Visit note: floating robot platform for a sensor start-up

The customer makes small floating sensor nodes and needs a powered surface platform to work among them. It must move in any direction without turning first, and hold its place and heading. The first units go straight to users at test pools and in harbours. Expect five a year.

What they asked for:
- 0.8 m/s in calm water in every direction. One fouled propeller must not strand it.
- Six hours of light station-keeping per charge. Recharging overnight with the hull closed, from their 16 V, 15 A charger. Their system voltage is 14.8 V nominal.
- Carried flat through a 900 mm doorway; at most 550 mm high with its antenna, 250 mm draught and 35 kg. Two people carry it, or a hoist lifts it by two points.
- Upright afloat with the power off.
- Electronics housing to IP67. Salt and pool water at 5 to 25 °C, full sun, and 5 g knocks in a van.
- One press from outside stops every propeller.
- Users replace a damaged propulsion unit with hand tools, without soldering.

It carries their equipment:
- a mini PC, 115 x 111 x 36 mm, on a 75 mm square of M4 threads
- an acoustic modem, 42 mm in diameter and 60 mm long, with two M4 threads 26 mm apart, under water
- a stick antenna with a 21 mm shank and N plug, with a place for a second
- a flat A4 tracking tag, seen from above, and a satellite receiver with a clear view of the sky

Nodes will nose up to all four sides just under the surface and push with 50 N. Their nose is a blunt wedge, 70 mm wide and 12 mm deep, with a 20 mm tip radius. They carry their own weight.

It should be a middle-priced product: sound, without luxury. Our maker is a small plastics and machining workshop. It has no laminating room, can't pay for hard moulds at this volume, and has one fitter for assembly.

The designer's answer:

**What the water, the hoist and the van ask**

- Drag: about 0.12 m² of wetted front at a drag coefficient of 1 gives ½ × 1000 × 0.12 × 0.8² = 38 N.
- Hoist: half of an estimated 27.5 kg on one eye is 135 N.
- Propulsion: 52 N peak from one thruster.
- Van: a 7.4 kg battery at 5 g pulls with 363 N.

Heights below count from the top of the upper deck.

**1. Four fixed thrusters in an X**

Two thrusters and a rudder can't push sideways. Three at 120° give 1.5 × 30 = 45 N in their worst direction, which is enough, but with one fouled, two can't control two directions and heading.

Four do. Each gives 35 N ahead and 30 N astern. The worst direction is along an arm, where two thrusters push: 60 N. Square to the sides, all four give (2 × 35 + 2 × 30) × cos 45° = 92 N. With one stopped, the other three still control everything, with 30 N in the worst direction.

| Each propeller | Needed | Available |
|---|---|---|
| Thrust at 0.8 m/s along an arm | 38 / 2 = 19 N | 30 N astern |
| Motor torque, direct drive | 0.35 × 19 / 30 = 0.22 N m | 0.35 N m rated, 0.5 peak |
| Bearings | 52 N peak along the shaft | two flanged, water-lubricated bushes; 52 N / 75 mm² = 0.7 MPa on one flange |

I buy flooded thrusters, so there is no shaft seal to wear. They sit at a radius of 452 mm with their shafts 199 mm under the deck, well below the surface.

**2. A round hull between two plates**

Twin hulls resist sideways motion; a round drum meets the water alike from every side. It is about 550 mm across at the deck, which takes the 270 x 190 mm battery flat with the electronics above it.

Both shells are ASA sheet, 3.6 mm thick, formed over tools that the shop can rout. A carbon laminate would be stiffer, but needs the laminating room that we lack. The drum leans 3° at its fittings, so it leaves the tool.

**3. Foam where it steadies the craft**

Two 8 mm acetal decks hold four 50 mm foam floats between them. The floats add about 0.15 litre per mm of draught to the hull's 0.24, far from the centre. A 40 mm float under each tip offsets the thruster there. The expected waterline is about 35 mm below the deck, so the shells' bonded joint stays above still water.

**4. Long bolts that clamp metal**

Bolts tightened on acetal and foam would lose their preload as these creep. Stepped aluminium sleeves therefore surround the 16 bolts at the arms' roots and tips, and their spigots carry the clamping through the plates. Acetal plate varies too much in thickness, so 10 mm stock is faced to 8.

Each thruster hangs on a milled aluminium bracket. Peak thrust acts 93 mm below its top: 52 × 93 = 4.8 N m, or 81 N across two bolts 60 mm apart.

**5. Carrying the hull by its ears**

The shells' flanges have an ear at each arm, held between a sleeve's 26 mm collar and the deck. Full yaw is 130 N × 0.452 m = 59 N m, or 47 N on each of four sleeves at 312 mm. A foam strip under the hull's ledge shares the weight.

**6. Heat down to the water**

Drivers and converter put an estimated 35 W into the 4 mm aluminium tray. A fan alone would only warm the closed hull. Four 20 mm aluminium columns pass through the belly and carry the tray. Each conducts 167 × 0.000314 / 0.134 = 0.39 W/K, so the metal accounts for 35 / 1.57 = 22 K, before the film of water and the fan's help.

**7. Lid, vent and tag**

A 6 mm acrylic window lets the satellite receiver see past the A4 tag. The vent sits on the far side of the lid, since on the receiver's side its cap would overlap the antenna by about 9 mm. The lid's screws fit at every quarter turn, so it must always go on with the vent toward the main switch. Three strips of double-sided tape hold the tag from beneath; tape over its edges would hide part of it. A soft foam cord seals the long spans between eight screws. The battery needs a way out for gas: a vent opens at 4 kPa, which puts 4000 × π × 0.209² = 549 N on the lid, 69 N a screw.

**8. Energy and stopping**

The bought pack holds 14.8 × 60 = 888 Wh when full. The customer's 16 V charger gives 4.0 V a cell, which fills it to roughly 80%: 710 Wh. Over six hours that allows 118 W; the electronics take about 25 W. At full thrust it would last under an hour. The stop button cuts the contactor's coil, and a watchdog drops it 0.2 s after the program stalls.

**9. Landings, masts and modem**

A notched acetal block on each side matches the nodes' nose. Stainless masts on two arms hold printed clamps for the antennas, and a bent stainless bracket holds the modem under another.

**Cables**

- Thruster and modem cables pass grommet, float and gland bare, and end in screw-clamp terminal blocks inside. No soldering is needed to change them.
- Battery plus and minus run as a tied pair, to spare the compass.
- The compass sits on an aluminium bridge, away from the motor leads.

**Making, at five a year**

- Shells: formed, then routed and drilled. Shape: draft and rounded corners.
- Decks: laser-cut, with the narrow cells routed, and faced. Floats, cradle, lid seat, lid ring and landing blocks: routed from slab or plate.
- Sleeves, posts, columns and vent parts: turned.
- Thruster brackets and mast blocks: milled.
- Strips, straps, modem bracket, sensor bridge, gland plates, tray and window: laser-cut, bent where needed.
- Antenna clamps: printed in nylon powder. Battery strap pads: cut from foam-rubber sheet. Four soft blocks for the van, not in the model: cut from foam slab.
- Two circuit boards: made to order.
- Bought: thrusters, pack, drivers, router, contactor, fuses, switches, glands, seals and fasteners.

**Assembly**

1. Bond gland plates and lid seat into the upper shell; fit columns and cradle in the lower.
2. Bond the shells, lined up by the root sleeves, and leak-test them.
3. Build up lower deck, posts, modem, sleeves and floats; set in the hull; close with the upper deck.
4. Bolt on the landing blocks and the four thruster pods.
5. Fit glands, switches, cables and antennas.
6. Strap in the battery, lower the wired tray, plug in, close the lid and draw a test vacuum.

**Service**

For a thruster: open the lid, free its terminal block and gland, undo three pod bolts, lift off the tip float and undo four M3 screws. For the battery: pull nine plugs, undo four screws and lift out the tray, whose 192 mm radius passes the 198 mm mouth; then unplug the pack and take off its straps.

**Check against the brief**

- Any direction, 0.8 m/s: to be tested; 60 N against an estimated 38.
- Holding place and heading: to be tested afloat. Two nodes on neighbouring sides push 50 × √2 = 71 N along an arm, against 60 N: missed. Stronger thrusters are needed, unless the buyer can rule that case out; we have yet to ask.
- One propeller fouled: to be tested; 30 N remains.
- Six hours: to be tested against the 118 W budget.
- Overnight charge: met, to the roughly 80% that 16 V allows; even 60 Ah / 15 A is only 4 h, plus the tail.
- 14.8 V: met, 4 cells × 3.7 V.
- Doorway: met, 756 mm square.
- Height: met, 466 mm with antenna.
- Draught: to be tested, about 0.21 m.
- Mass: to be weighed. The nominal figure is 25 kg; the pieces add up to an estimated 27.5 kg without cables, still under 35.
- Carried by two: not shown. Each takes 135 N, but hand-holds aren't in the model yet, and the hull hangs by the same ears as on a hoist.
- Two-point lift: missed for now. The ASA ears are the weak link: if their bond failed, the lower ear alone would be near its lasting stress. The lower deck must then hold the whole hull by its ledge, which overlaps it by about 21 mm all round; that has to be worked out, and proved under overload before anyone hoists the craft.
- Upright without power: to be tested. The hull's waterplane alone puts the metacentre about 0.16 m above the centre of buoyancy.
- IP67: to be tested. One metre of water stresses the window to about 1.26 × 0.01 × (190/6)² = 13 MPa and dishes it by several millimetres.
- 5 g: to be tested. The craft stands on its thruster nozzles, 182 mm below the lower deck. It therefore comes with four soft blocks that stay taller than that under load, and travels with them under the lower deck. How straps and ears hold at 5 g has to be worked out first.
- Outside stop: met; one button cuts the feed of all four drivers.
- Hand-tool replacement: met; only screws, screw clamps and a gland to undo.
- Mounting of the computer, modem and antennas: met; M4 holes on a 75 mm square and 26 mm apart, and two 21.4 mm clamps for 21 mm shanks.
- Tag seen from above: met, since its tape lies beneath it and all 297 x 210 mm stay open.
- Clear view for the satellite receiver: only the window lies over its antenna. The vent is on the far side, and the tag ends 148 − 12.5 − 95 = 40.5 mm short of the antenna; reception is still to be tested.
- Node landings: met in shape, a notch 70 mm wide and 12 deep before rounding, with a 20 mm radius at its root; the 50 N push is to be tested.
- Water at 25 °C: to be tested; the tray would reach about 47 °C, and sun on the hull adds to that, as do the 16 W of computer and router; both belong in the sum before release.
- Salt and sun: to be tested. Stainless bolts in aluminium threads need rinsing. That won't reach the bare aluminium sleeves under water: they must be anodised, and kept from the bolts by a barrier paste.
- Cost: not costed.

One more trade-off: at peak current the battery leads turn the compass by about a degree, an estimate. The controller corrects it from the measured current.

**Next**

The model that follows has no proven second hold for the hull, no hand-holds and no answer to two nodes' 71 N yet. Release waits for all three.

design.py (build123d, millimetres) builds the pieces and their assembly, and ends with product, the parts list, where each made piece names the folder of its shop programs. Its other words: bodies: what moves as one, the first standing still; joins: how the copies of a body hold; joints: a tree, each at 0 in the pose drawn; cables: drawn only; order: each copy with the way it comes from, and how far; show: about six seconds of the product at work; yearly: how many are made in a year; spec: the ratings, loads, sizes and flows of such a product; drives: what moves each axis. Part 1 of 3:

FILE: design.py
import functools
import math

from build123d import *


# Heights count from the top of the deck. On an arm, u runs outward and v across it.
DECK_Z = 248
ARMS = (45, 135, 225, 315)
GAPS = (0, 90, 180, 270)
NOSE_SIDE = {45: 1, 135: -1, 225: 1, 315: -1}  # each pair of thrusters points inward
MAST_ARMS = (135, 315)
PLAIN_ARMS = (45, 225)
MODEM_ARM = 225
CLEAR = {3: 3.4, 4: 4.5, 5: 5.5, 6: 6.6}
PITCH = {3: 0.5, 4: 0.7, 5: 0.8, 6: 1.0}
WASHER = {3: (3.2, 7, 0.5), 4: (4.3, 9, 0.8), 5: (5.3, 10, 1), 6: (6.4, 12, 1.6)}
LEAD_IN = 0.5
UP = (Align.CENTER, Align.CENTER, Align.MIN)
DOWN = (Align.CENTER, Align.CENTER, Align.MAX)

# Deck plates
PLATE_T = 8
PLATE_STOCK_T = 10  # plate is sold up to 0.9 off its size, so both decks are faced on both sides, to PLATE_T within 0.05
RING_R = 325
ARM_W = 116
TIP_U = 452
BLEND_R = 100
DECK_BORE_R = 278.5
LOWER_BORE_R = 252
CELL_FLATS = 20
CELL_PITCH = 24
CELL_BORDER = 8
NARROW_CELL, NARROW_CELL_CORNER = 100, 1.6  # part cells under this area are routed, and have round corners
CELL_FROM_R = 303
BOLT_CIRCLE_R = 312
POST_U = 367
EYE_U = POST_U + 3 * CELL_PITCH
TIP_BOLTS = [(481, -30), (481, 30)]
BRACKET_BOLTS = [(EYE_U, 0), *TIP_BOLTS]
ROOT_BOLT = (BOLT_CIRCLE_R, 0)
BOLT_PAD_R = 9
LOWER_CELLS_FROM_U = 325
CABLE_U, CABLE_V = 310, 21

# Floats and what stands between the plates
FLOAT_T = 50
FLOAT_GAP = 104
FLOAT_BORE_R = 279
FLOAT_CORNER = 4
DRAIN_W, DRAIN_DEPTH = 6, 4
DRAINS = [POST_U + k * CELL_PITCH for k in range(-1, 5)]
CABLE_WAYS, CABLE_WAY_D = [(CABLE_U, -CABLE_V), (CABLE_U, CABLE_V)], 14
GROMMET_D, GROMMET_BARB_D, GROMMET_HOLE_D, GROMMET_LIP, THRUSTER_CABLE_D = 15, 12.4, 11, 2, 6
# The sleeves' spigots are as long as the faced plates and flanges are thick. They meet each other and the washers within the first 1.2 kN of a bolt's 5,
# so that each long bolt clamps metal, and the acetal is pinched by 0.1 at most: 35 MPa, half of its yield
SLEEVE_D, SLEEVE_BORE, SLEEVE_SEAT_D, SLEEVE_PLAY, SLEEVE_CHAMFER = 14, 6.4, 10, 0.2, 0.3
SLEEVE_SEAT_DEPTH = 3  # in the thruster's bracket
POST_D, POST_TAP_DEPTH = 22, 19
FOAM_PLAY = 0.4
FLOAT_Z = -PLATE_T - FLOAT_T
LOWER_Z = FLOAT_Z - PLATE_T
TIP_FLOAT_T = 40
TIP_FLOAT_Z = LOWER_Z - TIP_FLOAT_T
GAP_BLOCK_T = 10
GAP_BLOCK = [(290, 44), (322, 44), (350, 35), (338, 0)]  # half of its forked outline

# Hull
WALL = 3.6
DRAFT = 3
FLANGE_T, FLANGE_FACED_R, BOND = 3, 277.5, 0.1  # both flanges are faced to thickness, and bonded over this gap
JOINT_Z = -PLATE_T - FLANGE_T
BOWL_TOP = JOINT_Z - BOND
DRUM = [(276.5, JOINT_Z + WALL), (267.5, 44), (257, 90)]  # radius and height at flange, waist and shoulder
SHOULDER_Z = DRUM[2][1]
SHOULDER_FILLET = 8
TOOL_FILLET = 5  # inside the drum, at shoulder, pads and foot
FLANGE_R = 292
EAR_W, EAR_FILLET = 26, 20  # the root bolts pass through an ear of both flanges at each arm
ROOT_COLLAR = (EAR_W, 3)  # diameter and thickness of the root sleeve's seat for the ear
FLANGE_FILLET = 2
PAD_FACE, PAD_W = 274, 52
PANEL_FACE, PANEL_W = 270.5, 116
PANELS = (0, 90, 180)
BOSS_TOP = SHOULDER_Z - 1
GLAND_HIGH, GLAND_LOW = 68, 42
GLAND_PLATE_W, GLAND_PLATE_T = 25, 6
PANEL_Z, PANEL_V = 59, 30
BED_R, BED_W, BED_T, BED_FITTED = 258, 8, 6, 4  # a foam strip under the ledge shares the hull's weight with the ears
LEDGE_Z = FLOAT_Z + BED_FITTED
BOWL = [(276, BOWL_TOP - WALL), (273.5, LEDGE_Z), (252, LEDGE_Z), (205, -150)]  # wall, ledge and belly
BELLY_Z = BOWL[3][1]
BELLY_FILLET, LEDGE_FILLET = 25, 12
GLAND_D, JACK_D, STOP_D, SWITCH_D = 16, 22, 19, 22
GLAND_PITCH = 1.5
PORT_PLAY = 0.5
PORT_SEAL_T, PORT_SEAL_FITTED = 2, 1.6
PORT_SEAL_D = {GLAND_D: 23, STOP_D: 27, JACK_D: 31}

# Lid
SEAT_BORE_R, SEAT_R, SEAT_FLANGE_R = 198, 231, 244
SEAT_FLANGE_T = 8
MOUTH_R = SEAT_R + 0.4
LID_Z, LID_TOP = 99, 120
LID_R, LID_BORE_R, LID_FLAT_R = 241, 190, 209
LID_RIM_Z, LID_FILLET, LID_LOWER_FILLET = 111, 8, 4
SPIGOT_R, SPIGOT_H = SEAT_BORE_R - 0.3, 5
WINDOW_R, WINDOW_T = 206, 6
REBATE_R = WINDOW_R + 0.4
LID_SCREW_R, LID_SCREW_Z, LID_SPOT_D = 224, 115, 9
LID_SCREWS = [arm + side for arm in ARMS for side in (-5, 5)]
SEAL_R, SEAL_CORD, GROOVE_W, GROOVE_DEPTH = 209, 6, 8.5, 4  # a soft cord for the long spans between the screws, squeezed by a third
INSERT_D, INSERT_PITCH, INSERT_L, INSERT_HOLE_D, INSERT_HOLE_DEPTH = 6.5, 0.75, 8, 5.8, 10  # a self-tapping M4 insert and its pilot hole
VENT_AT = (0, 168)  # far from the satellite receiver
VENT_D, VENT_FLANGE_T, VENT_CAP_T = 48, 5, 8
VENT_NECK_D, VENT_NECK_L = 34, 9
VENT_THREAD, VENT_PITCH, VENT_PLUG_L = 24, 1.5, 12
VENT_SEAL, VENT_RECESS = (28, 2.5), (33.4, 1.9)
VALVE_D, VALVE_T, VALVE_L, VALVE_BORE, VALVE_RECESS_D = 24, 4, 14, 12, 26  # it lies flush in the cap, on the thread and seal of a gland
VALVE_RECESS_DEPTH = VALVE_T + PORT_SEAL_FITTED
GRIP_SPAN, GRIP_D, GRIP_DEPTH = 38, 4, 3  # holes for a pin spanner
MARKER_SIZE, MARKER_AT = (297, 210, 0.5), (0, 10)
TAPE_W, TAPE_L, TAPE_T, TAPE_Y = 25, 289, 0.4, (-88, 0, 88)

# Thruster of the T200 kind: x runs along its shaft toward the nose, from the middle of the foot
THRUSTER_Z = -199
NOZZLE_R, FOOT_Z = 49, 53
FOOT_HOLES = [(x, y) for x in (-9.5, 9.5) for y in (-9.5, 9.5)]  # thruster foot: four M3 on a 19 mm square
FOOT_DEPTH = 8
HUB_R, PROPELLER_R, SHAFT_R = 20, 38, 2.5
BASE_X, NOSE_X, NOSE_TIP_X = 16, 30, 68
ROTOR_X, HUB_X, TAIL_X = -14, -17, -45
CABLE_X = 38
BRACKET_T = 12
BRACKET_H = TIP_FLOAT_Z - THRUSTER_Z - FOOT_Z
BRACKET_LOBE_R = 9
BRACKET_CHAMFER = 0.4  # round both faces of the plate and round the strut's foot
STRUT_U, STRUT_SIZE, STRUT_CORNER = 450, (36, 32), 6
STRUT_FLOOR, STRUT_BORE_D = 6, 6.5
EYE_TAP_DEPTH, EYE_DRILL_DEPTH = 18, 22

# Strips and masts
STRIP_T, STRIP_W = 3, 14
STRIP_SCREW_ANGLES = (25, 18.8)  # from the arm
MAST_V = (74, 86)  # the faces between which the block is held
MAST_FOOT_V = 54
MAST_U, MAST_KNEE_Z, MAST_W = 326, 62, 14
MAST_BOLTS_Z = (67, 94)
MAST_BLOCK_W, MAST_BLOCK_Z = 16, (50, 108)
STAY_SCREW = (298, 61)
CLAMP_AT, CLAMP_Z, CLAMP_H = (361, 43), 70, 22
CLAMP_D, CLAMP_LEG_T = 32, 9
CLAMP_SLIT = 4  # the ring grips the antenna before the tips of its ears meet
CLAMP_EAR_W, CLAMP_EAR_L, CLAMP_SCREW_V = 11, 27, 21.5
CLAMP_SCREWS_Z = (76, 86)
ANTENNA_D, ANTENNA_PLUG_Z, ANTENNA_CAP_Z, ANTENNA_TOP = 21, 38, 194, 218
CLAMP_BORE_D = ANTENNA_D + 0.4  # it passes the hexagon of the antenna's plug, 20.8 across corners
SPARE_PLUG_AT, SPARE_PLUG_L = (326, 28, 16), 56

# Acoustic modem
MODEM_SHEET, MODEM_BRACKET_W = 3, 26
MODEM_WEB_U, MODEM_U, MODEM_FOOT_Z = 292, 262, -120
MODEM_D, MODEM_L, MODEM_SCREW_U = 42, 60, 13

# Keyed, touch-proof connectors: width, thickness, height of the socket and of the plug's grip
POWER_PLUG, CHARGE_PLUG, DATA_PLUG = (38, 18, 14, 22), (20, 12, 9, 13), (14, 10, 7, 10)
# The potted cables of thrusters and modem are threaded bare through grommet, float and gland; their plugs are terminal blocks, screwed to the cores inside the hull
MOTOR_PLUG, MODEM_PLUG = (23, 18, 14, 22), (16, 8, 9, 10)
MOTOR_POLES, MODEM_POLES = (3, 7.62), (4, 3.5)  # number and pitch
SOCKET_WALL, SOCKET_FLOOR, POLE_PITCH, PLUG_GRIP = 2, 2, 18, 0.04

# Battery bay
FLOOR_Z = BELLY_Z + WALL
CRADLE_R, CRADLE_T, CRADLE_POCKET, CRADLE_FLAT_X = 186, 12, 5, 150
CRADLE_WINDOWS = {(0, 0): (220, 140), (0, -138): (100, 56)}
LIMBER_W, LIMBER_H, LIMBER_HOLE_D = 8, 4, 6
CRADLE_TOP = FLOOR_Z + CRADLE_T
BATTERY_SIZE, BATTERY_CORNER = (270, 190, 95), 8
BATTERY_Z = CRADLE_TOP - CRADLE_POCKET
BATTERY_TOP = BATTERY_Z + BATTERY_SIZE[2]
# The power socket lies high, midway between the aft columns: 49 of finger room on each side of its plug
BATTERY_SOCKETS = {"power": (90, 0, 80, POWER_PLUG), "charge": (180, 45, 55, CHARGE_PLUG), "data": (0, -60, 70, DATA_PLUG)}  # the face's bearing, v and height
WEBBING_SPAN, WEBBING_H, WEBBING_W, WEBBING_T = 150, 20, 25, 2
STRAP_X, STRAP_W, STRAP_T, STRAP_SCREW_Y = (-112, 112), 25, 2, 112
STRAP_PAD_L, STRAP_PAD_Y, STRAP_PAD_T, STRAP_PAD_SQUEEZE = 44, 70, 6, 2
STRAP_SCREWS = [(x, y) for x in STRAP_X for y in (-STRAP_SCREW_Y, STRAP_SCREW_Y)]
FUSE_AT, FUSE_SIZE, FUSE_LUGS, FUSE_STUDS = (20, 158), (28, 64, 18), 38, 44
BLADE_FUSE_SIZE, BLADE_FUSE_LUGS, BLADE_FUSE_TABS = (40, 16, 16), 50, 24
CHARGE_FUSE_AT, FUSE_PILOT_D, FUSE_PILOT_DEPTH = (-165, 20), 2.3, 9
LEAK_PROBE_AT = (170, 0)

# The columns pass through cradle and belly, and lead the tray's heat to their wet heads; their uneven pattern takes cradle and tray one way round only
COLUMN_X = (-78, 78)
COLUMNS = [(x, y) for x in COLUMN_X for y in (-116, 128)]
COLUMN_D, COLUMN_HEAD_D, COLUMN_HEAD_T, COLUMN_TAP_DEPTH, COLUMN_DRILL_DEPTH = 20, 48, 6, 15, 19
COLUMN_THREAD, COLUMN_PITCH, COLUMN_THREAD_Z = 22, 1.5, (11, 25)
COLUMN_HOLE_D = COLUMN_THREAD + PORT_PLAY

# Electronics tray, which is the drivers' heat spreader too: power aft, logic and compass forward
TRAY_R, TRAY_T, TRAY_Z = 192, 4, -16
TRAY_TOP = TRAY_Z + TRAY_T
HANDLE_X, HANDLE_SPAN, HANDLE_H, HANDLE_D, HANDLE_TAP_DEPTH = (-172, 172), 96, 40, 8, 10
LUG_T, SPACER_H, BOARD_T = 3, 8, 1.6
POWER_AT, POWER_BOARD = (0, 60), (100, 100)
POWER_HOLES = [(x, y) for x in (-44, 44) for y in (-12, 12)]
POWER_TERMINALS = {"plus": (14, 34), "minus": (-14, 34)}
TERMINAL_SIZE, TERMINAL_H, TERMINAL_ROWS, TERMINAL_PITCH, TERMINAL_HOLE_D = 13, 12, 5, 2.54, 1.45  # press-fit M8 terminals
POWER_SOCKET_U, POWER_SOCKET_PITCH = 54, 7.2
POWER_SENSE_AT = (0, -42)
ESC_OFFSET, ESC_SIZE, ESC_LUGS, ESC_TERMINAL_U, ESC_SOCKET_U = (112, 40), (50, 26, 12), 60, 17, 14
INTERFACE_AT, INTERFACE_BOARD, INTERFACE_USB_Y = (120, -50), (70, 110), 22
INTERFACE_HOLES = [(x, y) for x in (-30, 30) for y in (-50, 50)]
INTERFACE_SOCKETS = {"esc 225": (-18, 49), "esc 135": (-6, 49), "esc 45": (6, 49), "esc 315": (18, 49),
                     "supply": (29.5, 36), "coil": (29.5, 24), "fan": (29.5, 13), "bus": (29.5, 0.5), "hull": (29.5, -20), "modem": (4, -49)}
COMPUTER_AT, COMPUTER_SIZE = (0, -118), (115, 111, 36)
COMPUTER_HOLES = [(x, y) for x in (-37.5, 37.5) for y in (-37.5, 37.5)]  # VESA 75
COMPUTER_PORTS = {"network": -42, "imu": -20, "gnss": 2, "supply": 22, "interface": 42}
COMPUTER_PORT_Z = 14
ROUTER_AT, ROUTER_SIZE, ROUTER_LUGS = (-122, -54), (100, 66, 26), 110
ROUTER_NETWORK, ROUTER_SOCKETS = (-38, 13), {"supply": (-30, 0), "antenna": (15, -15), "spare antenna": (35, -15)}
CONVERTER_AT, CONVERTER_SIZE, CONVERTER_LUGS, CONVERTER_TERMINAL_X = (115, 60), (74, 44, 20), 84, 26
INLET_AT, INLET_BASE_H, INLET_LUGS, INLET_TAB_Z = (-52, 150), 10, 48, 12
LOGIC_FUSE_AT = (-6, 175)
CONTACTOR_AT, CONTACTOR_D, CONTACTOR_H, CONTACTOR_LUGS, CONTACTOR_STUDS = (40, 150), 42, 40, 54, 24
FAN_AT, FAN_SIZE, FAN_T, FAN_BORE_D = (-88, 60), 40, 10, 36
FAN_HOLES = [(x, y) for x in (-16, 16) for y in (-16, 16)]  # 40 mm fan: 32 mm square
DESICCANT_AT, DESICCANT_H = (-138, 60), 14
BRIDGE_Y, BRIDGE_W, BRIDGE_T, BRIDGE_SPAN, BRIDGE_H, BRIDGE_SCREW_X = -148, 44, 2, 124, 62, 75
IMU_X, IMU_SIZE, GNSS_X, GNSS_SIZE, SENSOR_LUGS = -28, (24, 36, 12), 26, (36, 40, 14), 46


def polar(radius, angle):
    return radius * math.cos(math.radians(angle)), radius * math.sin(math.radians(angle))


def turned(point, angle):
    """A point (u, v) of an arm, in the craft's x and y."""
    c, s = polar(1, angle)
    return (point[0] * c - point[1] * s, point[0] * s + point[1] * c, *point[2:])


def around(points, angles=ARMS):
    return [turned(point, angle) for angle in angles for point in points]


def shifted(points, by):
    return [(x + by[0], y + by[1]) for x, y in points]


def pair(centre, distance, angle=0):
    return shifted([polar(-distance / 2, angle), polar(distance / 2, angle)], centre)


def strip_u(v, side=0):
    """Where the strip's inner edge (-1), middle or outer edge (1) crosses v."""
    return math.sqrt((BOLT_CIRCLE_R + side * STRIP_W / 2) ** 2 - v ** 2)


GAP_BOLT = polar(BOLT_CIRCLE_R, 45)
STRIP_SCREWS = [polar(BOLT_CIRCLE_R, angle) for angle in STRIP_SCREW_ANGLES]
POSTS, SLEEVES, ROOT_BOLTS = around([(POST_U, 0)]), around(BRACKET_BOLTS), around([ROOT_BOLT])
GAP_BOLTS = around([GAP_BOLT])  # tapped in the deck; two nuts on each set the lower deck's distance
DECK_TAPS = {5: around(STRIP_SCREWS) + around([STAY_SCREW], MAST_ARMS), 6: GAP_BOLTS}
GRIP_HOLES = pair((0, 0), GRIP_SPAN)
# Each driver lies in the quarter of its arm, its motor socket outward
ESCS = {arm: (*shifted([[math.copysign(size, way) for size, way in zip(ESC_OFFSET, polar(1, arm))]], POWER_AT)[0], 0 if polar(1, arm)[0] > 0 else 180) for arm in ARMS}
UNIT_SCREWS = [*[xy for x, y, _ in ESCS.values() for xy in pair((x, y), ESC_LUGS)], *pair(ROUTER_AT, ROUTER_LUGS, 90), *pair(CONVERTER_AT, CONVERTER_LUGS),
               *pair(INLET_AT, INLET_LUGS, 90), *pair(CONTACTOR_AT, CONTACTOR_LUGS, 90), *pair(LOGIC_FUSE_AT, BLADE_FUSE_LUGS)]
FUSE_SCREWS = [*pair(FUSE_AT, FUSE_LUGS, 90), *pair(CHARGE_FUSE_AT, BLADE_FUSE_LUGS, 90)]
BOARD_SCREWS = [*shifted(POWER_HOLES, POWER_AT), *shifted(INTERFACE_HOLES, INTERFACE_AT)]
HANDLE_SCREWS = [xy for x in HANDLE_X for xy in pair((x, 0), HANDLE_SPAN, 90)]
BRIDGE_SCREWS = pair((0, BRIDGE_Y), 2 * BRIDGE_SCREW_X)
SENSOR_SCREWS = [(IMU_X - 17, 0), (IMU_X + 17, 0), *pair((GNSS_X, 0), SENSOR_LUGS)]
TRAY_TAPS = {3: [*UNIT_SCREWS, *BRIDGE_SCREWS, *BOARD_SCREWS, *shifted(FAN_HOLES, FAN_AT)], 4: [DESICCANT_AT]}
# Each hole in the upper hull: the face's bearing and distance, v, height, and the fitting's thread
PORTS = {**{f"thruster {arm}": (arm, PAD_FACE, 0, GLAND_HIGH, GLAND_D) for arm in ARMS},
         **{f"lower {arm}": (arm, PAD_FACE, 0, GLAND_LOW, GLAND_D) for arm in ARMS},
         "antenna": (180, PANEL_FACE, PANEL_V, PANEL_Z, GLAND_D), "spare antenna": (0, PANEL_FACE, PANEL_V, PANEL_Z, GLAND_D),
         "service": (90, PANEL_FACE, PANEL_V, PANEL_Z, GLAND_D), "jack": (180, PANEL_FACE, -PANEL_V, PANEL_Z, JACK_D),
         "stop": (0, PANEL_FACE, -PANEL_V, PANEL_Z, STOP_D), "switch": (90, PANEL_FACE, -PANEL_V, PANEL_Z, SWITCH_D)}
GLANDS = [name for name, sizes in PORTS.items() if sizes[4] == GLAND_D]
NUTTED = [name for name in GLANDS if PORTS[name][1] == PANEL_FACE]  # the others screw into a plate behind their pad
BLANKED = [f"lower {arm}" for arm in ARMS if arm != MODEM_ARM] + ["service"]


def port(name):
    """A fitting's seat on the outside of the hull: z points out of the wall, x lies level."""
    bearing, face, v, height, _ = PORTS[name]
    seat = Plane((face - height * math.tan(math.radians(DRAFT)), v, height), x_dir=(0, 1, 0), z_dir=(math.cos(math.radians(DRAFT)), 0, math.sin(math.radians(DRAFT))))
    return Rot(0, 0, bearing) * seat.location


def seated(name):
    """Where a fitting stands on its squeezed seal."""
    return port(name) * Pos(0, 0, PORT_SEAL_FITTED)


def battery_socket(name):
    """A socket's foot on the side of the pack: z points out of it, x lies level."""
    bearing, v, height, _ = BATTERY_SOCKETS[name]
    return Rot(0, 0, bearing) * Plane.YZ.location * Pos(v, height, BATTERY_SIZE[bearing % 180 // 90] / 2)


# ---------------------------------------------------------------- deck and floats

@functools.cache
def deck_outline(inset=0):
    with BuildSketch() as outline:
        Circle(RING_R - inset)
        for angle in ARMS[:2]:
            SlotCenterToCenter(2 * TIP_U, ARM_W - 2 * inset, rotation=angle)
        roots = [v for v in outline.vertices() if math.hypot(v.X, v.Y) < RING_R + 1]
        fillet(roots, BLEND_R + inset)
    return outline.sketch


@functools.cache
def honeycomb():
    """The cells of the arm that points along x; they leave a border, and a pad round each bolt."""
    column = CELL_PITCH * math.cos(math.radians(30))
    centres = [(POST_U + (row + col % 2 / 2) * CELL_PITCH, col * column) for col in range(-4, 5) for row in range(-4, 7)]
    with BuildSketch() as cells:
        with Locations([c for c in centres if c not in ((POST_U, 0), (EYE_U, 0))]):
            RegularPolygon(CELL_FLATS / 2, 6, major_radius=False, rotation=30)
        add(deck_outline(CELL_BORDER), rotation=45, mode=Mode.INTERSECT)
        Circle(CELL_FROM_R, mode=Mode.SUBTRACT)
        with Locations(*TIP_BOLTS, ROOT_BOLT, STAY_SCREW, *STRIP_SCREWS):
            Circle(BOLT_PAD_R, mode=Mode.SUBTRACT)
    return [cell.fillet_2d(NARROW_CELL_CORNER, cell.vertices()) if cell.area < NARROW_CELL else cell for cell in cells.faces() if cell.area > 75]


def lower_cells():
    return [cell for cell in honeycomb() if cell.center().X > LOWER_CELLS_FROM_U]


def deck_plate(bore_r, holes, cells):
    """holes: the places of further holes, by diameter."""
    with BuildSketch() as blank:
        add(deck_outline())
        Circle(bore_r, mode=Mode.SUBTRACT)
        for d, places in ((CLEAR[6], POSTS), (SLEEVE_SEAT_D, SLEEVES + ROOT_BOLTS), *holes.items()):
            with Locations(places):
                Circle(d / 2, mode=Mode.SUBTRACT)
    openings = [*blank.face().inner_wires(), *[cell.outer_wire().rotate(Axis.Z, arm) for arm in ARMS for cell in cells]]
    with BuildPart() as plate:
        extrude(Face(blank.face().outer_wire(), openings), PLATE_T, dir=(0, 0, 1), clean=False)
    return plate.part


def make_deck():
    return deck_plate(DECK_BORE_R, DECK_TAPS, honeycomb())


def make_lower_deck():
    return deck_plate(LOWER_BORE_R, {CLEAR[6]: GAP_BOLTS, GROMMET_HOLE_D: around(CABLE_WAYS)}, lower_cells())


@functools.cache
def float_outline():
    with BuildSketch() as outline:
        add(deck_outline(), rotation=45)
        with Locations((FLOAT_GAP / math.sqrt(2), 0)):
            Rectangle(2 * TIP_U, 2 * TIP_U, rotation=-45, align=Align.MIN, mode=Mode.INTERSECT)
        Circle(FLOAT_BORE_R, mode=Mode.SUBTRACT)
        fillet(outline.vertices().sort_by(Axis.X)[:4], FLOAT_CORNER)
    return outline.sketch


FLOAT_REBATE_R, FLOAT_REBATE_DEPTH, EAR_POCKET, EAR_POCKET_CORNER = FLANGE_R + 2, 10, (68, 64), 6  # room for the hull's flanges, their ear and its collar
FLOAT_HOLES = [*[(at, SLEEVE_D + FOAM_PLAY) for at in (*BRACKET_BOLTS, ROOT_BOLT)], ((POST_U, 0), POST_D + FOAM_PLAY),
               *[(at, CABLE_WAY_D) for at in CABLE_WAYS]]


def make_float():
    with BuildPart() as foam:
        extrude(float_outline(), FLOAT_T)
        with Locations((0, 0, FLOAT_T)):
            Cylinder(FLOAT_REBATE_R, FLOAT_REBATE_DEPTH, align=DOWN, mode=Mode.SUBTRACT)
        with BuildSketch(Plane.XY.offset(FLOAT_T)):
            with Locations((FLOAT_REBATE_R, 0)):
                RectangleRounded(*EAR_POCKET, EAR_POCKET_CORNER)
        extrude(amount=-FLOAT_REBATE_DEPTH, mode=Mode.SUBTRACT)
        with Locations([(u, 0, FLOAT_T) for u in DRAINS]):
            Box(DRAIN_W, 2 * ARM_W, DRAIN_DEPTH, align=DOWN, mode=Mode.SUBTRACT)
        for at, d in FLOAT_HOLES:
            with Locations(at):
                Hole(d / 2)
    return foam.part


def make_tip_float():
    with BuildPart() as foam:
        Cylinder(ARM_W / 2, TIP_FLOAT_T, align=UP)
        with Locations(shifted(BRACKET_BOLTS, (-TIP_U, 0))):
            Hole((SLEEVE_D + FOAM_PLAY) / 2)
    return foam.part


# Length between the shoulders, and of the spigots below and above
SLEEVE = (FLOAT_T, PLATE_T / 2, PLATE_T)
SHORT_SLEEVE = (TIP_FLOAT_T, SLEEVE_SEAT_DEPTH, PLATE_T / 2)
ROOT_SLEEVE = (BOWL_TOP - FLANGE_T - FLOAT_Z, PLATE_T, FLANGE_T - BOWL_TOP)


def stepped_sleeve(length, below, above, collar=None):
    with BuildPart() as sleeve:
        with Locations((0, 0, -below)):
            Cylinder((SLEEVE_SEAT_D - SLEEVE_PLAY) / 2, below + length + above, align=UP)
        chamfer(sleeve.edges().filter_by(GeomType.CIRCLE), SLEEVE_CHAMFER)
        for d, height in [(SLEEVE_D, length), *[collar] * bool(collar)]:
            with Locations((0, 0, length)):
                Cylinder(d / 2, height, align=DOWN)
            chamfer(sleeve.edges().filter_by(GeomType.CIRCLE).group_by(SortBy.RADIUS)[-1], SLEEVE_CHAMFER)
        Hole(SLEEVE_BORE / 2)
    return sleeve.part


def make_sleeve():
    return stepped_sleeve(*SLEEVE)


def make_short_sleeve():
    return stepped_sleeve(*SHORT_SLEEVE)


def make_root_sleeve():
    """Its long spigot lines up the two shells while they are bonded, and keys the hull to the deck; its collar carries their ears."""
    return stepped_sleeve(*ROOT_SLEEVE, ROOT_COLLAR)


def make_post():
    with BuildPart() as post:
        Cylinder(POST_D / 2, FLOAT_T, align=UP)
        chamfer(post.edges().filter_by(GeomType.CIRCLE), LEAD_IN)
        Hole((6 - PITCH[6]) / 2)
        with Locations((0, 0, 0), (0, 0, FLOAT_T - POST_TAP_DEPTH)):
            Cylinder(6 / 2, POST_TAP_DEPTH, align=UP, mode=Mode.SUBTRACT)
    return post.part


@functools.cache
def gap_block_outline():
    with BuildSketch() as outline:
        Polygon(*[(u, -v) for u, v in GAP_BLOCK[:-1]], *GAP_BLOCK[::-1], align=None)
        fillet(outline.vertices().filter_by(lambda v: abs(v.Y) > 1), 4)
        fillet(outline.vertices().filter_by(lambda v: abs(v.Y) < 1), 20)
    return outline.sketch


GAP_SHOULDER_R = RING_R + 0.3


def make_gap_block():
    """The forked lug of a dock; its shoulder lies against the rim of the lower deck."""
    with BuildPart() as block:
        extrude(gap_block_outline(), GAP_BLOCK_T + PLATE_T)
        with Locations((0, 0, GAP_BLOCK_T)):
            Cylinder(GAP_SHOULDER_R, PLATE_T, align=UP, mode=Mode.SUBTRACT)
        with Locations(ROOT_BOLT):
            Hole(CLEAR[6] / 2)
    return block.part


@functools.cache
def bracket_outline():
    with BuildSketch() as outline:
        back, front = STRUT_U - STRUT_SIZE[0] / 2 - TIP_U, TIP_BOLTS[0][0] + BRACKET_LOBE_R - TIP_U
        side = TIP_BOLTS[1][1] + BRACKET_LOBE_R
        Polygon((back - 3, -20), (22, -side), (front, -side), (front, side), (22, side), (back - 3, 20), align=None)
        fillet(outline.vertices(), BRACKET_LOBE_R)
    return outline.sketch


def make_thruster_bracket():
    """A plate under the tip float, and a strut down to the thruster's foot"""
    with BuildPart() as bracket:
        extrude(bracket_outline(), -BRACKET_T)
        chamfer(bracket.edges().filter_by(Plane.XY), BRACKET_CHAMFER)
        with BuildSketch():
            with Locations((STRUT_U - TIP_U, 0)):
                RectangleRounded(*STRUT_SIZE, STRUT_CORNER)
        extrude(amount=-BRACKET_H)
        chamfer(bracket.edges().group_by(Axis.Z)[0], BRACKET_CHAMFER)
        with Locations(FOOT_HOLES):
            CounterBoreHole(CLEAR[3] / 2, STRUT_BORE_D / 2, BRACKET_H - STRUT_FLOOR)
        with Locations(shifted(BRACKET_BOLTS, (-TIP_U, 0))):
            Cylinder(SLEEVE_SEAT_D / 2, SLEEVE_SEAT_DEPTH, align=DOWN, mode=Mode.SUBTRACT)
        with Locations(shifted(TIP_BOLTS, (-TIP_U, 0))):
            Hole(6 / 2)
        with Locations((EYE_U - TIP_U, 0)):
            Cylinder(6 / 2, EYE_TAP_DEPTH, align=DOWN, mode=Mode.SUBTRACT)
            Cylinder(5 / 2, EYE_DRILL_DEPTH, align=DOWN, mode=Mode.SUBTRACT)
    return bracket.part


# ---------------------------------------------------------------- hull and lid

def hull_boss(face, width, inset):
    """A raised flat on the drum, toward +x."""
    lean = math.tan(math.radians(DRAFT))
    with BuildPart() as boss:
        with BuildSketch(Plane.XY.offset(JOINT_Z)):
            reach = face - JOINT_Z * lean - inset
            with Locations((reach, 0)):
                Rectangle(100, width - 2 * (JOINT_Z * lean + inset), align=(Align.MAX, Align.CENTER))
        extrude(amount=BOSS_TOP - inset - JOINT_Z, taper=DRAFT)
        fillet(boss.edges().filter_by(lambda e: e.center().Z > JOINT_Z + 1), TOOL_FILLET if inset else SHOULDER_FILLET)
    return boss.part


def upper_body(inset):
    """The upper hull as a solid: its outside (inset 0), or its inside, which is the forming tool."""
    foot_z = DRUM[0][1] - inset
    with BuildPart() as body:
        with BuildSketch(Plane.XZ) as profile:
            with BuildLine():
                wall = ThreePointArc((DRUM[0][0] - inset * 0.87, foot_z), (DRUM[1][0] - inset * 1.02, DRUM[1][1]), (DRUM[2][0] - inset * 0.78, SHOULDER_Z - inset))
                Polyline(wall @ 1, (0, SHOULDER_Z - inset), (0, foot_z - WALL), (FLANGE_R + inset, foot_z - WALL), (FLANGE_R + inset, foot_z), wall @ 0)
            make_face()
            fillet(profile.vertices().sort_by_distance(wall @ 1)[0], TOOL_FILLET if inset else SHOULDER_FILLET)
            fillet(profile.vertices().sort_by_distance(wall @ 0)[0], TOOL_FILLET if inset else FLANGE_FILLET)
        revolve()
        with PolarLocations(0, 4, ARMS[0]):
            add(hull_boss(PAD_FACE, PAD_W, inset))
        with Locations([Rot(0, 0, bearing) for bearing in PANELS]):
            add(hull_boss(PANEL_FACE, PANEL_W, inset))
    return body.part


@functools.cache
def flange_outline():
    with BuildSketch() as outline:
        Circle(FLANGE_R)
        for angle in ARMS[:2]:
            SlotCenterToCenter(2 * BOLT_CIRCLE_R, EAR_W, rotation=angle)
        fillet([v for v in outline.vertices() if math.hypot(v.X, v.Y) < FLANGE_R + 1 and min(abs(v.X), abs(v.Y)) > 1], EAR_FILLET)
    return outline.sketch


def faced_flange(z):
    """The flange with its four ears, from z upward."""
    with BuildPart() as flange:
        with BuildSketch(Plane.XY.offset(z)):
            add(flange_outline())
            Circle(FLANGE_FACED_R, mode=Mode.SUBTRACT)
            with Locations(ROOT_BOLTS):
                Circle(SLEEVE_SEAT_D / 2, mode=Mode.SUBTRACT)
        extrude(amount=FLANGE_T)
    return flange.part


def make_upper_hull():
    with BuildPart() as shell:
        add(upper_body(0))
        add(upper_body(WALL), mode=Mode.SUBTRACT)
        Cylinder(FLANGE_FACED_R, 4 * SHOULDER_Z, mode=Mode.INTERSECT)
        add(faced_flange(JOINT_Z))
        with Locations((0, 0, SHOULDER_Z)):
            Hole(MOUTH_R, 2 * WALL)
        for name, sizes in PORTS.items():
            with Locations(port(name)):
                Cylinder((sizes[4] + PORT_PLAY) / 2, 3 * WALL, mode=Mode.SUBTRACT)
    return shell.part


def lower_body(inset):
    """The lower hull as a solid: its outside (inset 0), or its inside, which is the forming tool."""
    flange_z = BOWL[0][1] + inset
    lean = math.atan2(BOWL[0][0] - BOWL[1][0], BOWL[0][1] - BOWL[1][1])
    slope = math.atan2(BOWL[2][0] - BOWL[3][0], BOWL[2][1] - BOWL[3][1])
    corners = [(r - inset * math.tan(math.pi / 4 - angle / 2), z + inset) for (r, z), angle in zip(BOWL, (lean, lean, slope, slope))]
    radii = (FLANGE_FILLET + inset, LEDGE_FILLET - inset, FLANGE_FILLET + inset, BELLY_FILLET - inset)
    with BuildPart() as body:
        with BuildSketch(Plane.XZ) as profile:
            Polygon((0, BELLY_Z + inset), *corners[::-1], (FLANGE_R + inset, flange_z), (FLANGE_R + inset, flange_z + WALL), (0, flange_z + WALL), align=None)
            for corner, radius in zip(corners, radii):
                fillet(profile.vertices().sort_by_distance(corner)[0], radius)
        revolve()
    return body.part


def make_lower_hull():
    """A bowl whose ledge is bedded on the lower deck"""
    with BuildPart() as shell:
        add(lower_body(0))
        add(lower_body(WALL), mode=Mode.SUBTRACT)
        Cylinder(FLANGE_FACED_R, -4 * BELLY_Z, mode=Mode.INTERSECT)
        add(faced_flange(BOWL_TOP - FLANGE_T))
        with Locations([(*at, FLOOR_Z) for at in COLUMNS]):
            Cylinder(COLUMN_HOLE_D / 2, WALL, align=DOWN, mode=Mode.SUBTRACT)
    return shell.part


GLAND_PLATE_HOLES = [(0, 0), (0, (GLAND_LOW - GLAND_HIGH) / math.cos(math.radians(DRAFT)))]


def gland_plate_outline():
    with BuildSketch() as outline:
        with Locations((0, GLAND_PLATE_HOLES[1][1] / 2)):
            SlotCenterToCenter(-GLAND_PLATE_HOLES[1][1], GLAND_PLATE_W, rotation=90)
    return outline.sketch


def make_gland_plate():
    """The nut of both glands of a pad, bonded behind it: they are tightened from outside"""
    with BuildPart() as plate:
        extrude(gland_plate_outline(), GLAND_PLATE_T)
        with Locations(GLAND_PLATE_HOLES):
            Hole(GLAND_D / 2)
    return plate.part


SEAT_Z = SHOULDER_Z - WALL - SEAT_FLANGE_T


def make_lid_seat():
    with BuildPart() as seat:
        with Locations((0, 0, SEAT_Z)):
            Cylinder(SEAT_FLANGE_R, SEAT_FLANGE_T, align=UP)
            Cylinder(SEAT_R, LID_Z - SEAT_Z, align=UP)
            Hole(SEAT_BORE_R)
        chamfer(seat.faces().sort_by(Axis.Z)[-1].edges(), LEAD_IN)
        with BuildSketch(Plane.XY.offset(LID_Z)):
            Circle(SEAL_R + GROOVE_W / 2)
            Circle(SEAL_R - GROOVE_W / 2, mode=Mode.SUBTRACT)
        extrude(amount=-GROOVE_DEPTH, mode=Mode.SUBTRACT)
        with Locations([(*polar(LID_SCREW_R, angle), LID_Z) for angle in LID_SCREWS]):
            Cylinder(INSERT_HOLE_D / 2, INSERT_HOLE_DEPTH, align=DOWN, mode=Mode.SUBTRACT)
    return seat.part


@functools.cache
def lid_profile():
    with BuildSketch() as profile:
        Polygon((LID_BORE_R, LID_Z - SPIGOT_H), (SPIGOT_R - LEAD_IN, LID_Z - SPIGOT_H), (SPIGOT_R, LID_Z - SPIGOT_H + LEAD_IN), (SPIGOT_R, LID_Z),
                (LID_R, LID_Z), (LID_R, LID_RIM_Z), (LID_FLAT_R, LID_TOP), (REBATE_R, LID_TOP),
                (REBATE_R, LID_TOP - WINDOW_T), (LID_BORE_R, LID_TOP - WINDOW_T), align=None)
        fillet(profile.vertices().sort_by_distance((LID_R, LID_RIM_Z))[0], LID_FILLET)
        fillet(profile.vertices().sort_by_distance((LID_R, LID_Z))[0], LID_LOWER_FILLET)
    return profile.sketch


def make_lid_ring():
    with BuildPart() as ring:
        with BuildSketch(Plane.XZ):
            add(lid_profile())
        revolve()
        with Locations([(*polar(LID_SCREW_R, angle), LID_TOP) for angle in LID_SCREWS]):
            CounterBoreHole(CLEAR[4] / 2, LID_SPOT_D / 2, LID_TOP - LID_SCREW_Z)
    return ring.part


def make_window():
    with BuildPart() as pane:
        Cylinder(WINDOW_R, WINDOW_T, align=UP)
        with Locations(VENT_AT):
            Hole(VENT_NECK_D / 2 + 0.2)
    return pane.part


def make_vent_seat():
    with BuildPart() as seat:
        Cylinder(VENT_D / 2, VENT_FLANGE_T, align=UP)
        Cylinder(VENT_NECK_D / 2, VENT_NECK_L, align=DOWN)
        ends = seat.edges().filter_by(GeomType.CIRCLE).group_by(Axis.Z)
        chamfer(ends[0] + ends[-1], LEAD_IN)
        with Locations((0, 0, VENT_FLANGE_T)):
            CounterBoreHole(VENT_THREAD / 2, VENT_RECESS[0] / 2, VENT_RECESS[1])
    return seat.part


VENT_RELIEF = (21.8, 3)


def make_vent_cap():
    with BuildPart() as cap:
        Cylinder(VENT_D / 2, VENT_CAP_T, align=UP)
        chamfer(cap.edges().filter_by(GeomType.CIRCLE).sort_by(Axis.Z)[-1], 1)
        Cylinder(VENT_RELIEF[0] / 2, VENT_RELIEF[1], align=DOWN)
        with Locations((0, 0, -VENT_RELIEF[1])):
            Cylinder(VENT_THREAD / 2, VENT_PLUG_L - VENT_RELIEF[1], align=DOWN)
        chamfer(cap.edges().filter_by(GeomType.CIRCLE).sort_by(Axis.Z)[0], 1.2)
        with Locations((0, 0, VENT_CAP_T)):
            CounterBoreHole(GLAND_D / 2, VALVE_RECESS_D / 2, VALVE_RECESS_DEPTH)
        with Locations([(*at, VENT_CAP_T) for at in GRIP_HOLES]):
            Cylinder(GRIP_D / 2, GRIP_DEPTH, align=DOWN, mode=Mode.SUBTRACT)
    return cap.part


def make_marker():
    with BuildPart() as sheet:
        Box(*MARKER_SIZE, align=UP)
    return sheet.part


def make_tape():
    """It lies between the window and the marker, and hides none of it."""
    with BuildPart() as tape:
        Box(TAPE_L, TAPE_W, TAPE_T, align=UP)
    return tape.part


# ---------------------------------------------------------------- strips and masts

def strip_outline(end_v=None):
    """A curved strip from the gap bolt toward the arm, round at its end or cut off at end_v."""
    with BuildSketch() as outline:
        SlotArc(CenterArc((0, 0), BOLT_CIRCLE_R, 45, (10 if end_v else STRIP_SCREW_ANGLES[1]) - 45, mode=Mode.PRIVATE), STRIP_W)
        if end_v:
            split(bisect_by=Plane.XZ.offset(-end_v), keep=Keep.BOTTOM)
        with Locations(GAP_BOLT):
            Circle(CLEAR[6] / 2, mode=Mode.SUBTRACT)
        with Locations(STRIP_SCREWS):
            Circle(CLEAR[5] / 2, mode=Mode.SUBTRACT)
    return outline.sketch


MAST_BEND_V = MAST_V[1] + 2 * STRIP_T
MAST_ROOT = (strip_u(MAST_BEND_V, -1), strip_u(MAST_BEND_V, 1))


@functools.cache
def upright_outline():
    """The curved upright of a mast, in u and height, from the end of its bend."""
    start, top = 2 * STRIP_T, MAST_BOLTS_Z[1]
    inner, outer = MAST_U - MAST_W / 2, MAST_U + MAST_W / 2
    with BuildSketch() as outline:
        with BuildLine():
            Polyline((MAST_ROOT[0], start + 6), (MAST_ROOT[0], start), (MAST_ROOT[1], start), (MAST_ROOT[1], start + 6))
            TangentArc((outer, MAST_KNEE_Z), (MAST_ROOT[1], start + 6), tangent=(0, -1))
            Line((outer, MAST_KNEE_Z), (outer, top))
            ThreePointArc((outer, top), (MAST_U, top + MAST_W / 2), (inner, top))
            Line((inner, top), (inner, MAST_KNEE_Z + 6))
            TangentArc((inner, MAST_KNEE_Z + 6), (MAST_ROOT[0], start + 6), tangent=(0, -1))
        make_face()
        with Locations([(MAST_U, z) for z in MAST_BOLTS_Z]):
            Circle(CLEAR[4] / 2, mode=Mode.SUBTRACT)
    return outline.sketch


def mast_side(foot, face_v, way):
    """A foot, a bend and an upright whose face toward the block is at face_v; the foot runs toward way."""
    with BuildPart() as side:
        extrude(foot, STRIP_T, dir=(0, 0, 1))
        with BuildSketch(Plane.YZ.offset(MAST_ROOT[0])):
            with Locations((face_v + way * 2 * STRIP_T, 2 * STRIP_T)):
                Circle(2 * STRIP_T)
                Circle(STRIP_T, mode=Mode.SUBTRACT)
                Rectangle(2 * STRIP_T, 2 * STRIP_T, align=(Align.MAX if way > 0 else Align.MIN, Align.MAX), mode=Mode.INTERSECT)
        extrude(amount=MAST_ROOT[1] - MAST_ROOT[0])
        with BuildSketch(Plane.XZ.offset(-face_v)):
            add(upright_outline())
        extrude(amount=STRIP_T, dir=(0, way, 0))
    return side.part


def make_deck_strip():
    with BuildPart() as strip:
        extrude(strip_outline(), STRIP_T, dir=(0, 0, 1))
    return strip.part


def make_mast_strip():
    return mast_side(strip_outline(MAST_BEND_V), MAST_V[1], 1)


def stay_foot():
    with BuildSketch() as foot:
        with Locations((MAST_ROOT[0], MAST_FOOT_V)):
            Rectangle(MAST_ROOT[1] - MAST_ROOT[0], MAST_V[0] - 2 * STRIP_T - MAST_FOOT_V, align=Align.MIN)
        fillet(foot.vertices().group_by(Axis.Y)[0], 3)
        with Locations(STAY_SCREW):
            Circle(CLEAR[5] / 2, mode=Mode.SUBTRACT)
    return foot.sketch


def make_mast_stay():
    return mast_side(stay_foot(), MAST_V[0], -1)


MAST_BLOCK_T = MAST_V[1] - MAST_V[0]
MAST_MIDDLE_V = sum(MAST_V) / 2


def mast_block_outline():
    with BuildSketch() as outline:
        with Locations((0, sum(MAST_BLOCK_Z) / 2)):
            RectangleRounded(MAST_BLOCK_W, MAST_BLOCK_Z[1] - MAST_BLOCK_Z[0], 6)
    return outline.sketch

def make_mast_block():
    """It lies flat here: y is the height on the mast."""
    with BuildPart() as block:
        extrude(mast_block_outline(), MAST_BLOCK_T)
        with Locations([(0, z) for z in MAST_BOLTS_Z]):
            Hole(CLEAR[4] / 2)
        with BuildSketch(Plane.YZ):
            with Locations([(z, MAST_BLOCK_T / 2) for z in CLAMP_SCREWS_Z]):
                Circle(3 / 2)
        extrude(amount=MAST_BLOCK_W, both=True, mode=Mode.SUBTRACT)
    return block.part


CLAMP_BACK = MAST_U + MAST_BLOCK_W / 2 - CLAMP_AT[0]


def make_antenna_clamp():
    with BuildPart() as clamp:
        with BuildSketch():
            Circle(CLAMP_D / 2)
            leg_end = MAST_V[1] - CLAMP_AT[1]
            Polygon((CLAMP_BACK, leg_end), (CLAMP_BACK, 4), (-8, -13), (0, 0), (CLAMP_BACK + CLAMP_LEG_T, 12), (CLAMP_BACK + CLAMP_LEG_T, leg_end), align=None)
            Rectangle(CLAMP_EAR_W, CLAMP_EAR_L, align=(Align.CENTER, Align.MIN))
            Circle(CLAMP_BORE_D / 2, mode=Mode.SUBTRACT)
        extrude(amount=CLAMP_H)
        chamfer(clamp.faces().sort_by(Axis.Z)[-1].inner_wires()[0].edges(), 2 * LEAD_IN)
        Box(CLAMP_SLIT, CLAMP_EAR_L, CLAMP_H, align=(Align.CENTER, Align.MIN, Align.MIN), mode=Mode.SUBTRACT)
        with BuildSketch(Plane.YZ.offset(-CLAMP_EAR_W / 2)):
            with Locations((CLAMP_SCREW_V, CLAMP_H / 2)):
                Circle(CLEAR[3] / 2)
        extrude(amount=CLAMP_EAR_W, mode=Mode.SUBTRACT)
        with BuildSketch(Plane.YZ.offset(CLAMP_BACK)):
            with Locations([(MAST_MIDDLE_V - CLAMP_AT[1], z - CLAMP_Z) for z in CLAMP_SCREWS_Z]):
                Circle(CLEAR[3] / 2)
        extrude(amount=CLAMP_LEG_T, mode=Mode.SUBTRACT)
    return clamp.part


def bent_strip(line, thickness, width, holes):
    """A strip whose middle follows line in x and z, bent at a radius of one thickness; holes: (x, diameter), along z."""
    with BuildPart() as strip:
        with BuildSketch(Plane.XZ):
            with BuildLine():
                FilletPolyline(*line, radius=1.5 * thickness)
            trace(line_width=thickness)
        extrude(amount=width / 2, both=True)
        for x, d in holes:
            with Locations((x, 0)):
                Cylinder(d / 2, 400, mode=Mode.SUBTRACT)
    return strip.part


MODEM_BRACKET = dict(line=[(MODEM_U - 22, MODEM_FOOT_Z - MODEM_SHEET / 2), (MODEM_WEB_U, MODEM_FOOT_Z - MODEM_SHEET / 2), (MODEM_WEB_U, LOWER_Z - MODEM_SHEET / 2), (POST_U + 12, LOWER_Z - MODEM_SHEET / 2)],
                     thickness=MODEM_SHEET, width=MODEM_BRACKET_W,
                     holes=[(MODEM_U - MODEM_SCREW_U, CLEAR[4]), (MODEM_U, 9), (MODEM_U + MODEM_SCREW_U, CLEAR[4]), (BOLT_CIRCLE_R, CLEAR[6]), (POST_U, CLEAR[6])])


def make_modem_bracket():
    return bent_strip(**MODEM_BRACKET)


# ---------------------------------------------------------------- inside the hull

def hat(half_span, height, thickness, screw_x, foot):
    """The middle line of a hat section that stands on z = 0; half_span and height are inside sizes."""
    x, low, high = half_span + thickness / 2, thickness / 2, height + thickness / 2
    return [(-screw_x - foot, low), (-x, low), (-x, high), (x, high), (x, low), (screw_x + foot, low)]


STRAP_H = BATTERY_TOP + STRAP_PAD_T - STRAP_PAD_SQUEEZE - CRADLE_TOP
BATTERY_STRAP = dict(line=hat(BATTERY_SIZE[1] / 2 + 1.5, STRAP_H, STRAP_T, STRAP_SCREW_Y, 8), thickness=STRAP_T, width=STRAP_W,
                     holes=[(side * STRAP_SCREW_Y, CLEAR[4]) for side in (-1, 1)])
SENSOR_BRIDGE = dict(line=hat(BRIDGE_SPAN / 2, BRIDGE_H, BRIDGE_T, BRIDGE_SCREW_X, 6), thickness=BRIDGE_T, width=BRIDGE_W,
                     holes=[(x, CLEAR[3]) for x, _ in BRIDGE_SCREWS + SENSOR_SCREWS])
CRADLE_POCKET_SIZE = (BATTERY_SIZE[0] + 1, BATTERY_SIZE[1] + 1)
# Limber grooves in the cradle's underside, kept free of glue: from rim to rim through the columns' holes and the middle window, from the forward window, and out to the probe's sump.
# The pocket drains into them through holes in its edge. The pack's underside lies 7 above the floor, and the probe trips at 1.
LIMBERS = [*[((x, -CRADLE_R), (x, CRADLE_R)) for x in COLUMN_X], tuple(CRADLE_WINDOWS), ((0, 0), LEAK_PROBE_AT)]
LIMBER_HOLES = [(x, side * CRADLE_POCKET_SIZE[1] / 2) for x in COLUMN_X for side in (-1, 1)]
COLUMN_L = TRAY_Z - BELLY_Z


def make_battery_strap():
    return bent_strip(**BATTERY_STRAP)


def make_sensor_bridge():
    return bent_strip(**SENSOR_BRIDGE)


def make_strap_pad():
    with BuildPart() as pad:
        Box(STRAP_PAD_L, STRAP_W, STRAP_PAD_T, align=UP)
    return pad.part


def cradle_outline():
    """Beside its flat lies the sump with the leak probe."""
    with BuildSketch() as outline:
        Circle(CRADLE_R)
        split(bisect_by=Plane.YZ.offset(CRADLE_FLAT_X), keep=Keep.BOTTOM)
        fillet(outline.vertices().group_by(Axis.X)[-1], BATTERY_CORNER)
    return outline.sketch


def make_cradle():
    with BuildPart() as cradle:
        extrude(cradle_outline(), CRADLE_T, dir=(0, 0, -1))
        with BuildSketch():
            RectangleRounded(*CRADLE_POCKET_SIZE, BATTERY_CORNER)
        extrude(amount=-CRADLE_POCKET, mode=Mode.SUBTRACT)
        chamfer(cradle.faces().sort_by(Axis.Z)[-1].inner_wires()[0].edges(), LEAD_IN)
        with BuildSketch():
            for centre, size in CRADLE_WINDOWS.items():
                with Locations(centre):
                    RectangleRounded(*size, BATTERY_CORNER)
        extrude(amount=-CRADLE_T, mode=Mode.SUBTRACT)
        with BuildSketch(Plane.XY.offset(-CRADLE_T)):
            for start, end in LIMBERS:
                SlotCenterPoint((Vector(start) + Vector(end)) / 2, end, LIMBER_W)
        extrude(amount=LIMBER_H, mode=Mode.SUBTRACT)
        for places, d, depth in ((COLUMNS, COLUMN_HOLE_D, CRADLE_T), (LIMBER_HOLES, LIMBER_HOLE_D, CRADLE_T),
                                 (STRAP_SCREWS, INSERT_HOLE_D, INSERT_HOLE_DEPTH), (FUSE_SCREWS, FUSE_PILOT_D, FUSE_PILOT_DEPTH)):
            with Locations(places):
                Cylinder(d / 2, depth, align=DOWN, mode=Mode.SUBTRACT)
    return cradle.part


def make_column():
    """Fitted like a through-hull: its head is bedded in sealant under the belly, and a nut clamps floor and cradle on it."""
    with BuildPart() as column:
        Cylinder(COLUMN_HEAD_D / 2, COLUMN_HEAD_T, align=DOWN)
        chamfer(column.edges().sort_by(Axis.Z)[0], 2 * LEAD_IN)
        Cylinder(COLUMN_THREAD / 2, COLUMN_THREAD_Z[1], align=UP)
        with Locations((0, 0, COLUMN_THREAD_Z[1])):
            Cone(COLUMN_THREAD / 2, COLUMN_D / 2, (COLUMN_THREAD - COLUMN_D) / 2, align=UP)
        Cylinder(COLUMN_D / 2, COLUMN_L, align=UP)
        chamfer(column.edges().sort_by(Axis.Z)[-1], LEAD_IN)
        with Locations((0, 0, COLUMN_L)):
            CounterSinkHole(6 / 2, 6 / 2 + LEAD_IN, COLUMN_TAP_DEPTH, 60)
            Cylinder((6 - PITCH[6]) / 2, COLUMN_DRILL_DEPTH, align=DOWN, mode=Mode.SUBTRACT)
        with Locations([(*at, -COLUMN_HEAD_T) for at in GRIP_HOLES]):
            Cylinder(GRIP_D / 2, GRIP_DEPTH, align=UP, mode=Mode.SUBTRACT)
    return column.part


def tray_blank():
    with BuildSketch() as blank:
        Circle(TRAY_R)
        for places, d in (([FAN_AT], FAN_BORE_D), (COLUMNS, CLEAR[6]), (shifted(COMPUTER_HOLES, COMPUTER_AT) + HANDLE_SCREWS, CLEAR[4])):
            with Locations(places):
                Circle(d / 2, mode=Mode.SUBTRACT)
    return blank.sketch


def make_tray():
    with BuildPart() as tray:
        extrude(tray_blank(), TRAY_T)
        for d, places in TRAY_TAPS.items():
            with Locations(places):
                Hole(d / 2)
    return tray.part


BOARD_CORNER, BOARD_HOLE_D = 3, 3.2


def bare_board(size, holes):
    with BuildPart() as board:
        with BuildSketch():
            RectangleRounded(*size, BOARD_CORNER)
            with Locations(holes):
                Circle(BOARD_HOLE_D / 2, mode=Mode.SUBTRACT)
        extrude(amount=BOARD_T)
    return board.part


def make_power_board():
    with BuildPart() as board:
        add(bare_board(POWER_BOARD, POWER_HOLES))
        with Locations(*POWER_TERMINALS.values()), GridLocations(TERMINAL_PITCH, TERMINAL_PITCH, TERMINAL_ROWS, TERMINAL_ROWS):
            Hole(TERMINAL_HOLE_D / 2)
    return board.part


def make_interface_board():
    return bare_board(INTERFACE_BOARD, INTERFACE_HOLES)


# ---------------------------------------------------------------- the bought thruster

def along_x(radius, x0, x1):
    """A cylinder about the thruster's shaft."""
    return Solid.make_cylinder(radius, x1 - x0, Plane.YZ.offset(x0))


def nozzle_ring():
    with BuildPart() as ring:
        with BuildSketch():
            with BuildLine():
                inside = Spline((23, 46), (20, 42.5), (10, 39.8), (-4, 39), (-27, 40), tangents=((0, -1), (-1, 0.07)))
                outside = Spline((23, 46), (20.5, 48.4), (12, NOZZLE_R), (-8, 46.5), (-27, 42), tangents=((0, 1), (-1, -0.28)))
                Line(inside @ 1, outside @ 1)
            make_face()
        revolve(axis=Axis.X)
    return ring.part


def thruster_arms():
    """Four faired arms from the stator's base out into the nozzle."""
    with BuildPart() as arm:
        with BuildSketch(Plane.XY.offset(HUB_R - 2)):
            with Locations((23, 0)):
                Ellipse(6.5, 2.5)
        with BuildSketch(Plane.XY.offset(44.5)):
            with Locations((16.5, 0)):
                Ellipse(4.5, 2)
        loft()
    return [arm.part.rotate(Axis.X, 90 * k) for k in range(4)]


def make_thruster_nozzle():
    with BuildPart() as nozzle:
        add(nozzle_ring())
        with BuildSketch(Plane.XY.offset(FOOT_Z)):
            RectangleRounded(30, 30, 5.5)
        extrude(amount=-11)
        add(thruster_arms(), mode=Mode.SUBTRACT)
        with Locations([(*at, FOOT_Z) for at in FOOT_HOLES]):
            Cylinder(3 / 2, FOOT_DEPTH, align=DOWN, mode=Mode.SUBTRACT)
    return nozzle.part


def make_thruster_base():
    with BuildPart() as base:
        add(along_x(HUB_R, BASE_X, NOSE_X))
        add(thruster_arms())
        add(along_x(6, -8, BASE_X))
        add(along_x(8, 22, NOSE_X), mode=Mode.SUBTRACT)
        add(along_x(4, -8, NOSE_X), mode=Mode.SUBTRACT)
    return base.part


def make_thruster_nose():
    with BuildPart() as nose:
        with BuildSketch():
            with BuildLine():
                dome = EllipticalCenterArc((CABLE_X + 4, 0), NOSE_TIP_X - CABLE_X - 4, HUB_R, start_angle=0, arc_size=90)
                Polyline(dome @ 1, (NOSE_X, HUB_R), (NOSE_X, 8), (NOSE_X + 22, 8), (NOSE_X + 22, 0), dome @ 0)
            make_face()
        revolve(axis=Axis.X)
        with Locations((CABLE_X, 0, HUB_R - 3)):
            Cylinder(4.5, 5, align=UP)  # the cable's potted outlet
        with BuildSketch(Plane.YZ.offset(CABLE_X + 10)):
            with Locations((-14.5, 0), (14.5, 0)):
                Circle(3)
        extrude(amount=20, mode=Mode.SUBTRACT)
    return nose.part


def make_thruster_stator():
    with BuildPart() as stator:
        with BuildSketch(Plane.YZ.offset(-6)):
            Circle(13.6)
            with PolarLocations(11.5, 12):
                Rectangle(6, 1.6, mode=Mode.SUBTRACT)
            Circle(6, mode=Mode.SUBTRACT)
        extrude(amount=19)
    return stator.part


def make_thruster_bush():
    with BuildPart() as bush:
        add(along_x(4, -7, 0))
        add(along_x(5.5, 0, 1))
        add(along_x(SHAFT_R + 0.03, -7, 1), mode=Mode.SUBTRACT)
    return bush.part


def make_thruster_shaft():
    with BuildPart() as shaft:
        add(along_x(SHAFT_R, ROTOR_X, 31))
        add(along_x(5.5, 23.2, 29))  # the collar that retains it
    return shaft.part


def make_thruster_rotor():
    with BuildPart() as rotor:
        add(along_x(17.8, ROTOR_X, BASE_X - 2))
        add(along_x(16.2, -10.5, BASE_X - 2), mode=Mode.SUBTRACT)
        add(along_x(5.5, -10.5, -9.2))
        with BuildSketch(Plane.YZ.offset(-6)):
            with PolarLocations(15.3, 14):
                Rectangle(2.4, 5)  # magnets
        extrude(amount=19)
        add(along_x(SHAFT_R, ROTOR_X, 0), mode=Mode.SUBTRACT)
    return rotor.part


BLADE = [(HUB_R - 7, 24, 44), (24, 32, 34), (32, 34, 26), (PROPELLER_R - 1.5, 22, 22)]  # radius, chord, pitch angle


def make_left_propeller():
    with BuildPart() as blade:
        for radius, chord, angle in BLADE:
            with BuildSketch(Plane.XY.offset(radius)):
                Ellipse(1.2, chord / 2, rotation=-angle)
        loft()
    with BuildPart() as screw:
        add(along_x(HUB_R, HUB_X, BASE_X - 1))
        add([blade.part.rotate(Axis.X, 120 * k) for k in range(3)])
        add(along_x(17.8, ROTOR_X, BASE_X), mode=Mode.SUBTRACT)
    return screw.part


def make_right_propeller():
    with BuildPart() as screw:
        add(make_left_propeller())
        mirror(about=Plane.XZ, mode=Mode.REPLACE)
    return screw.part
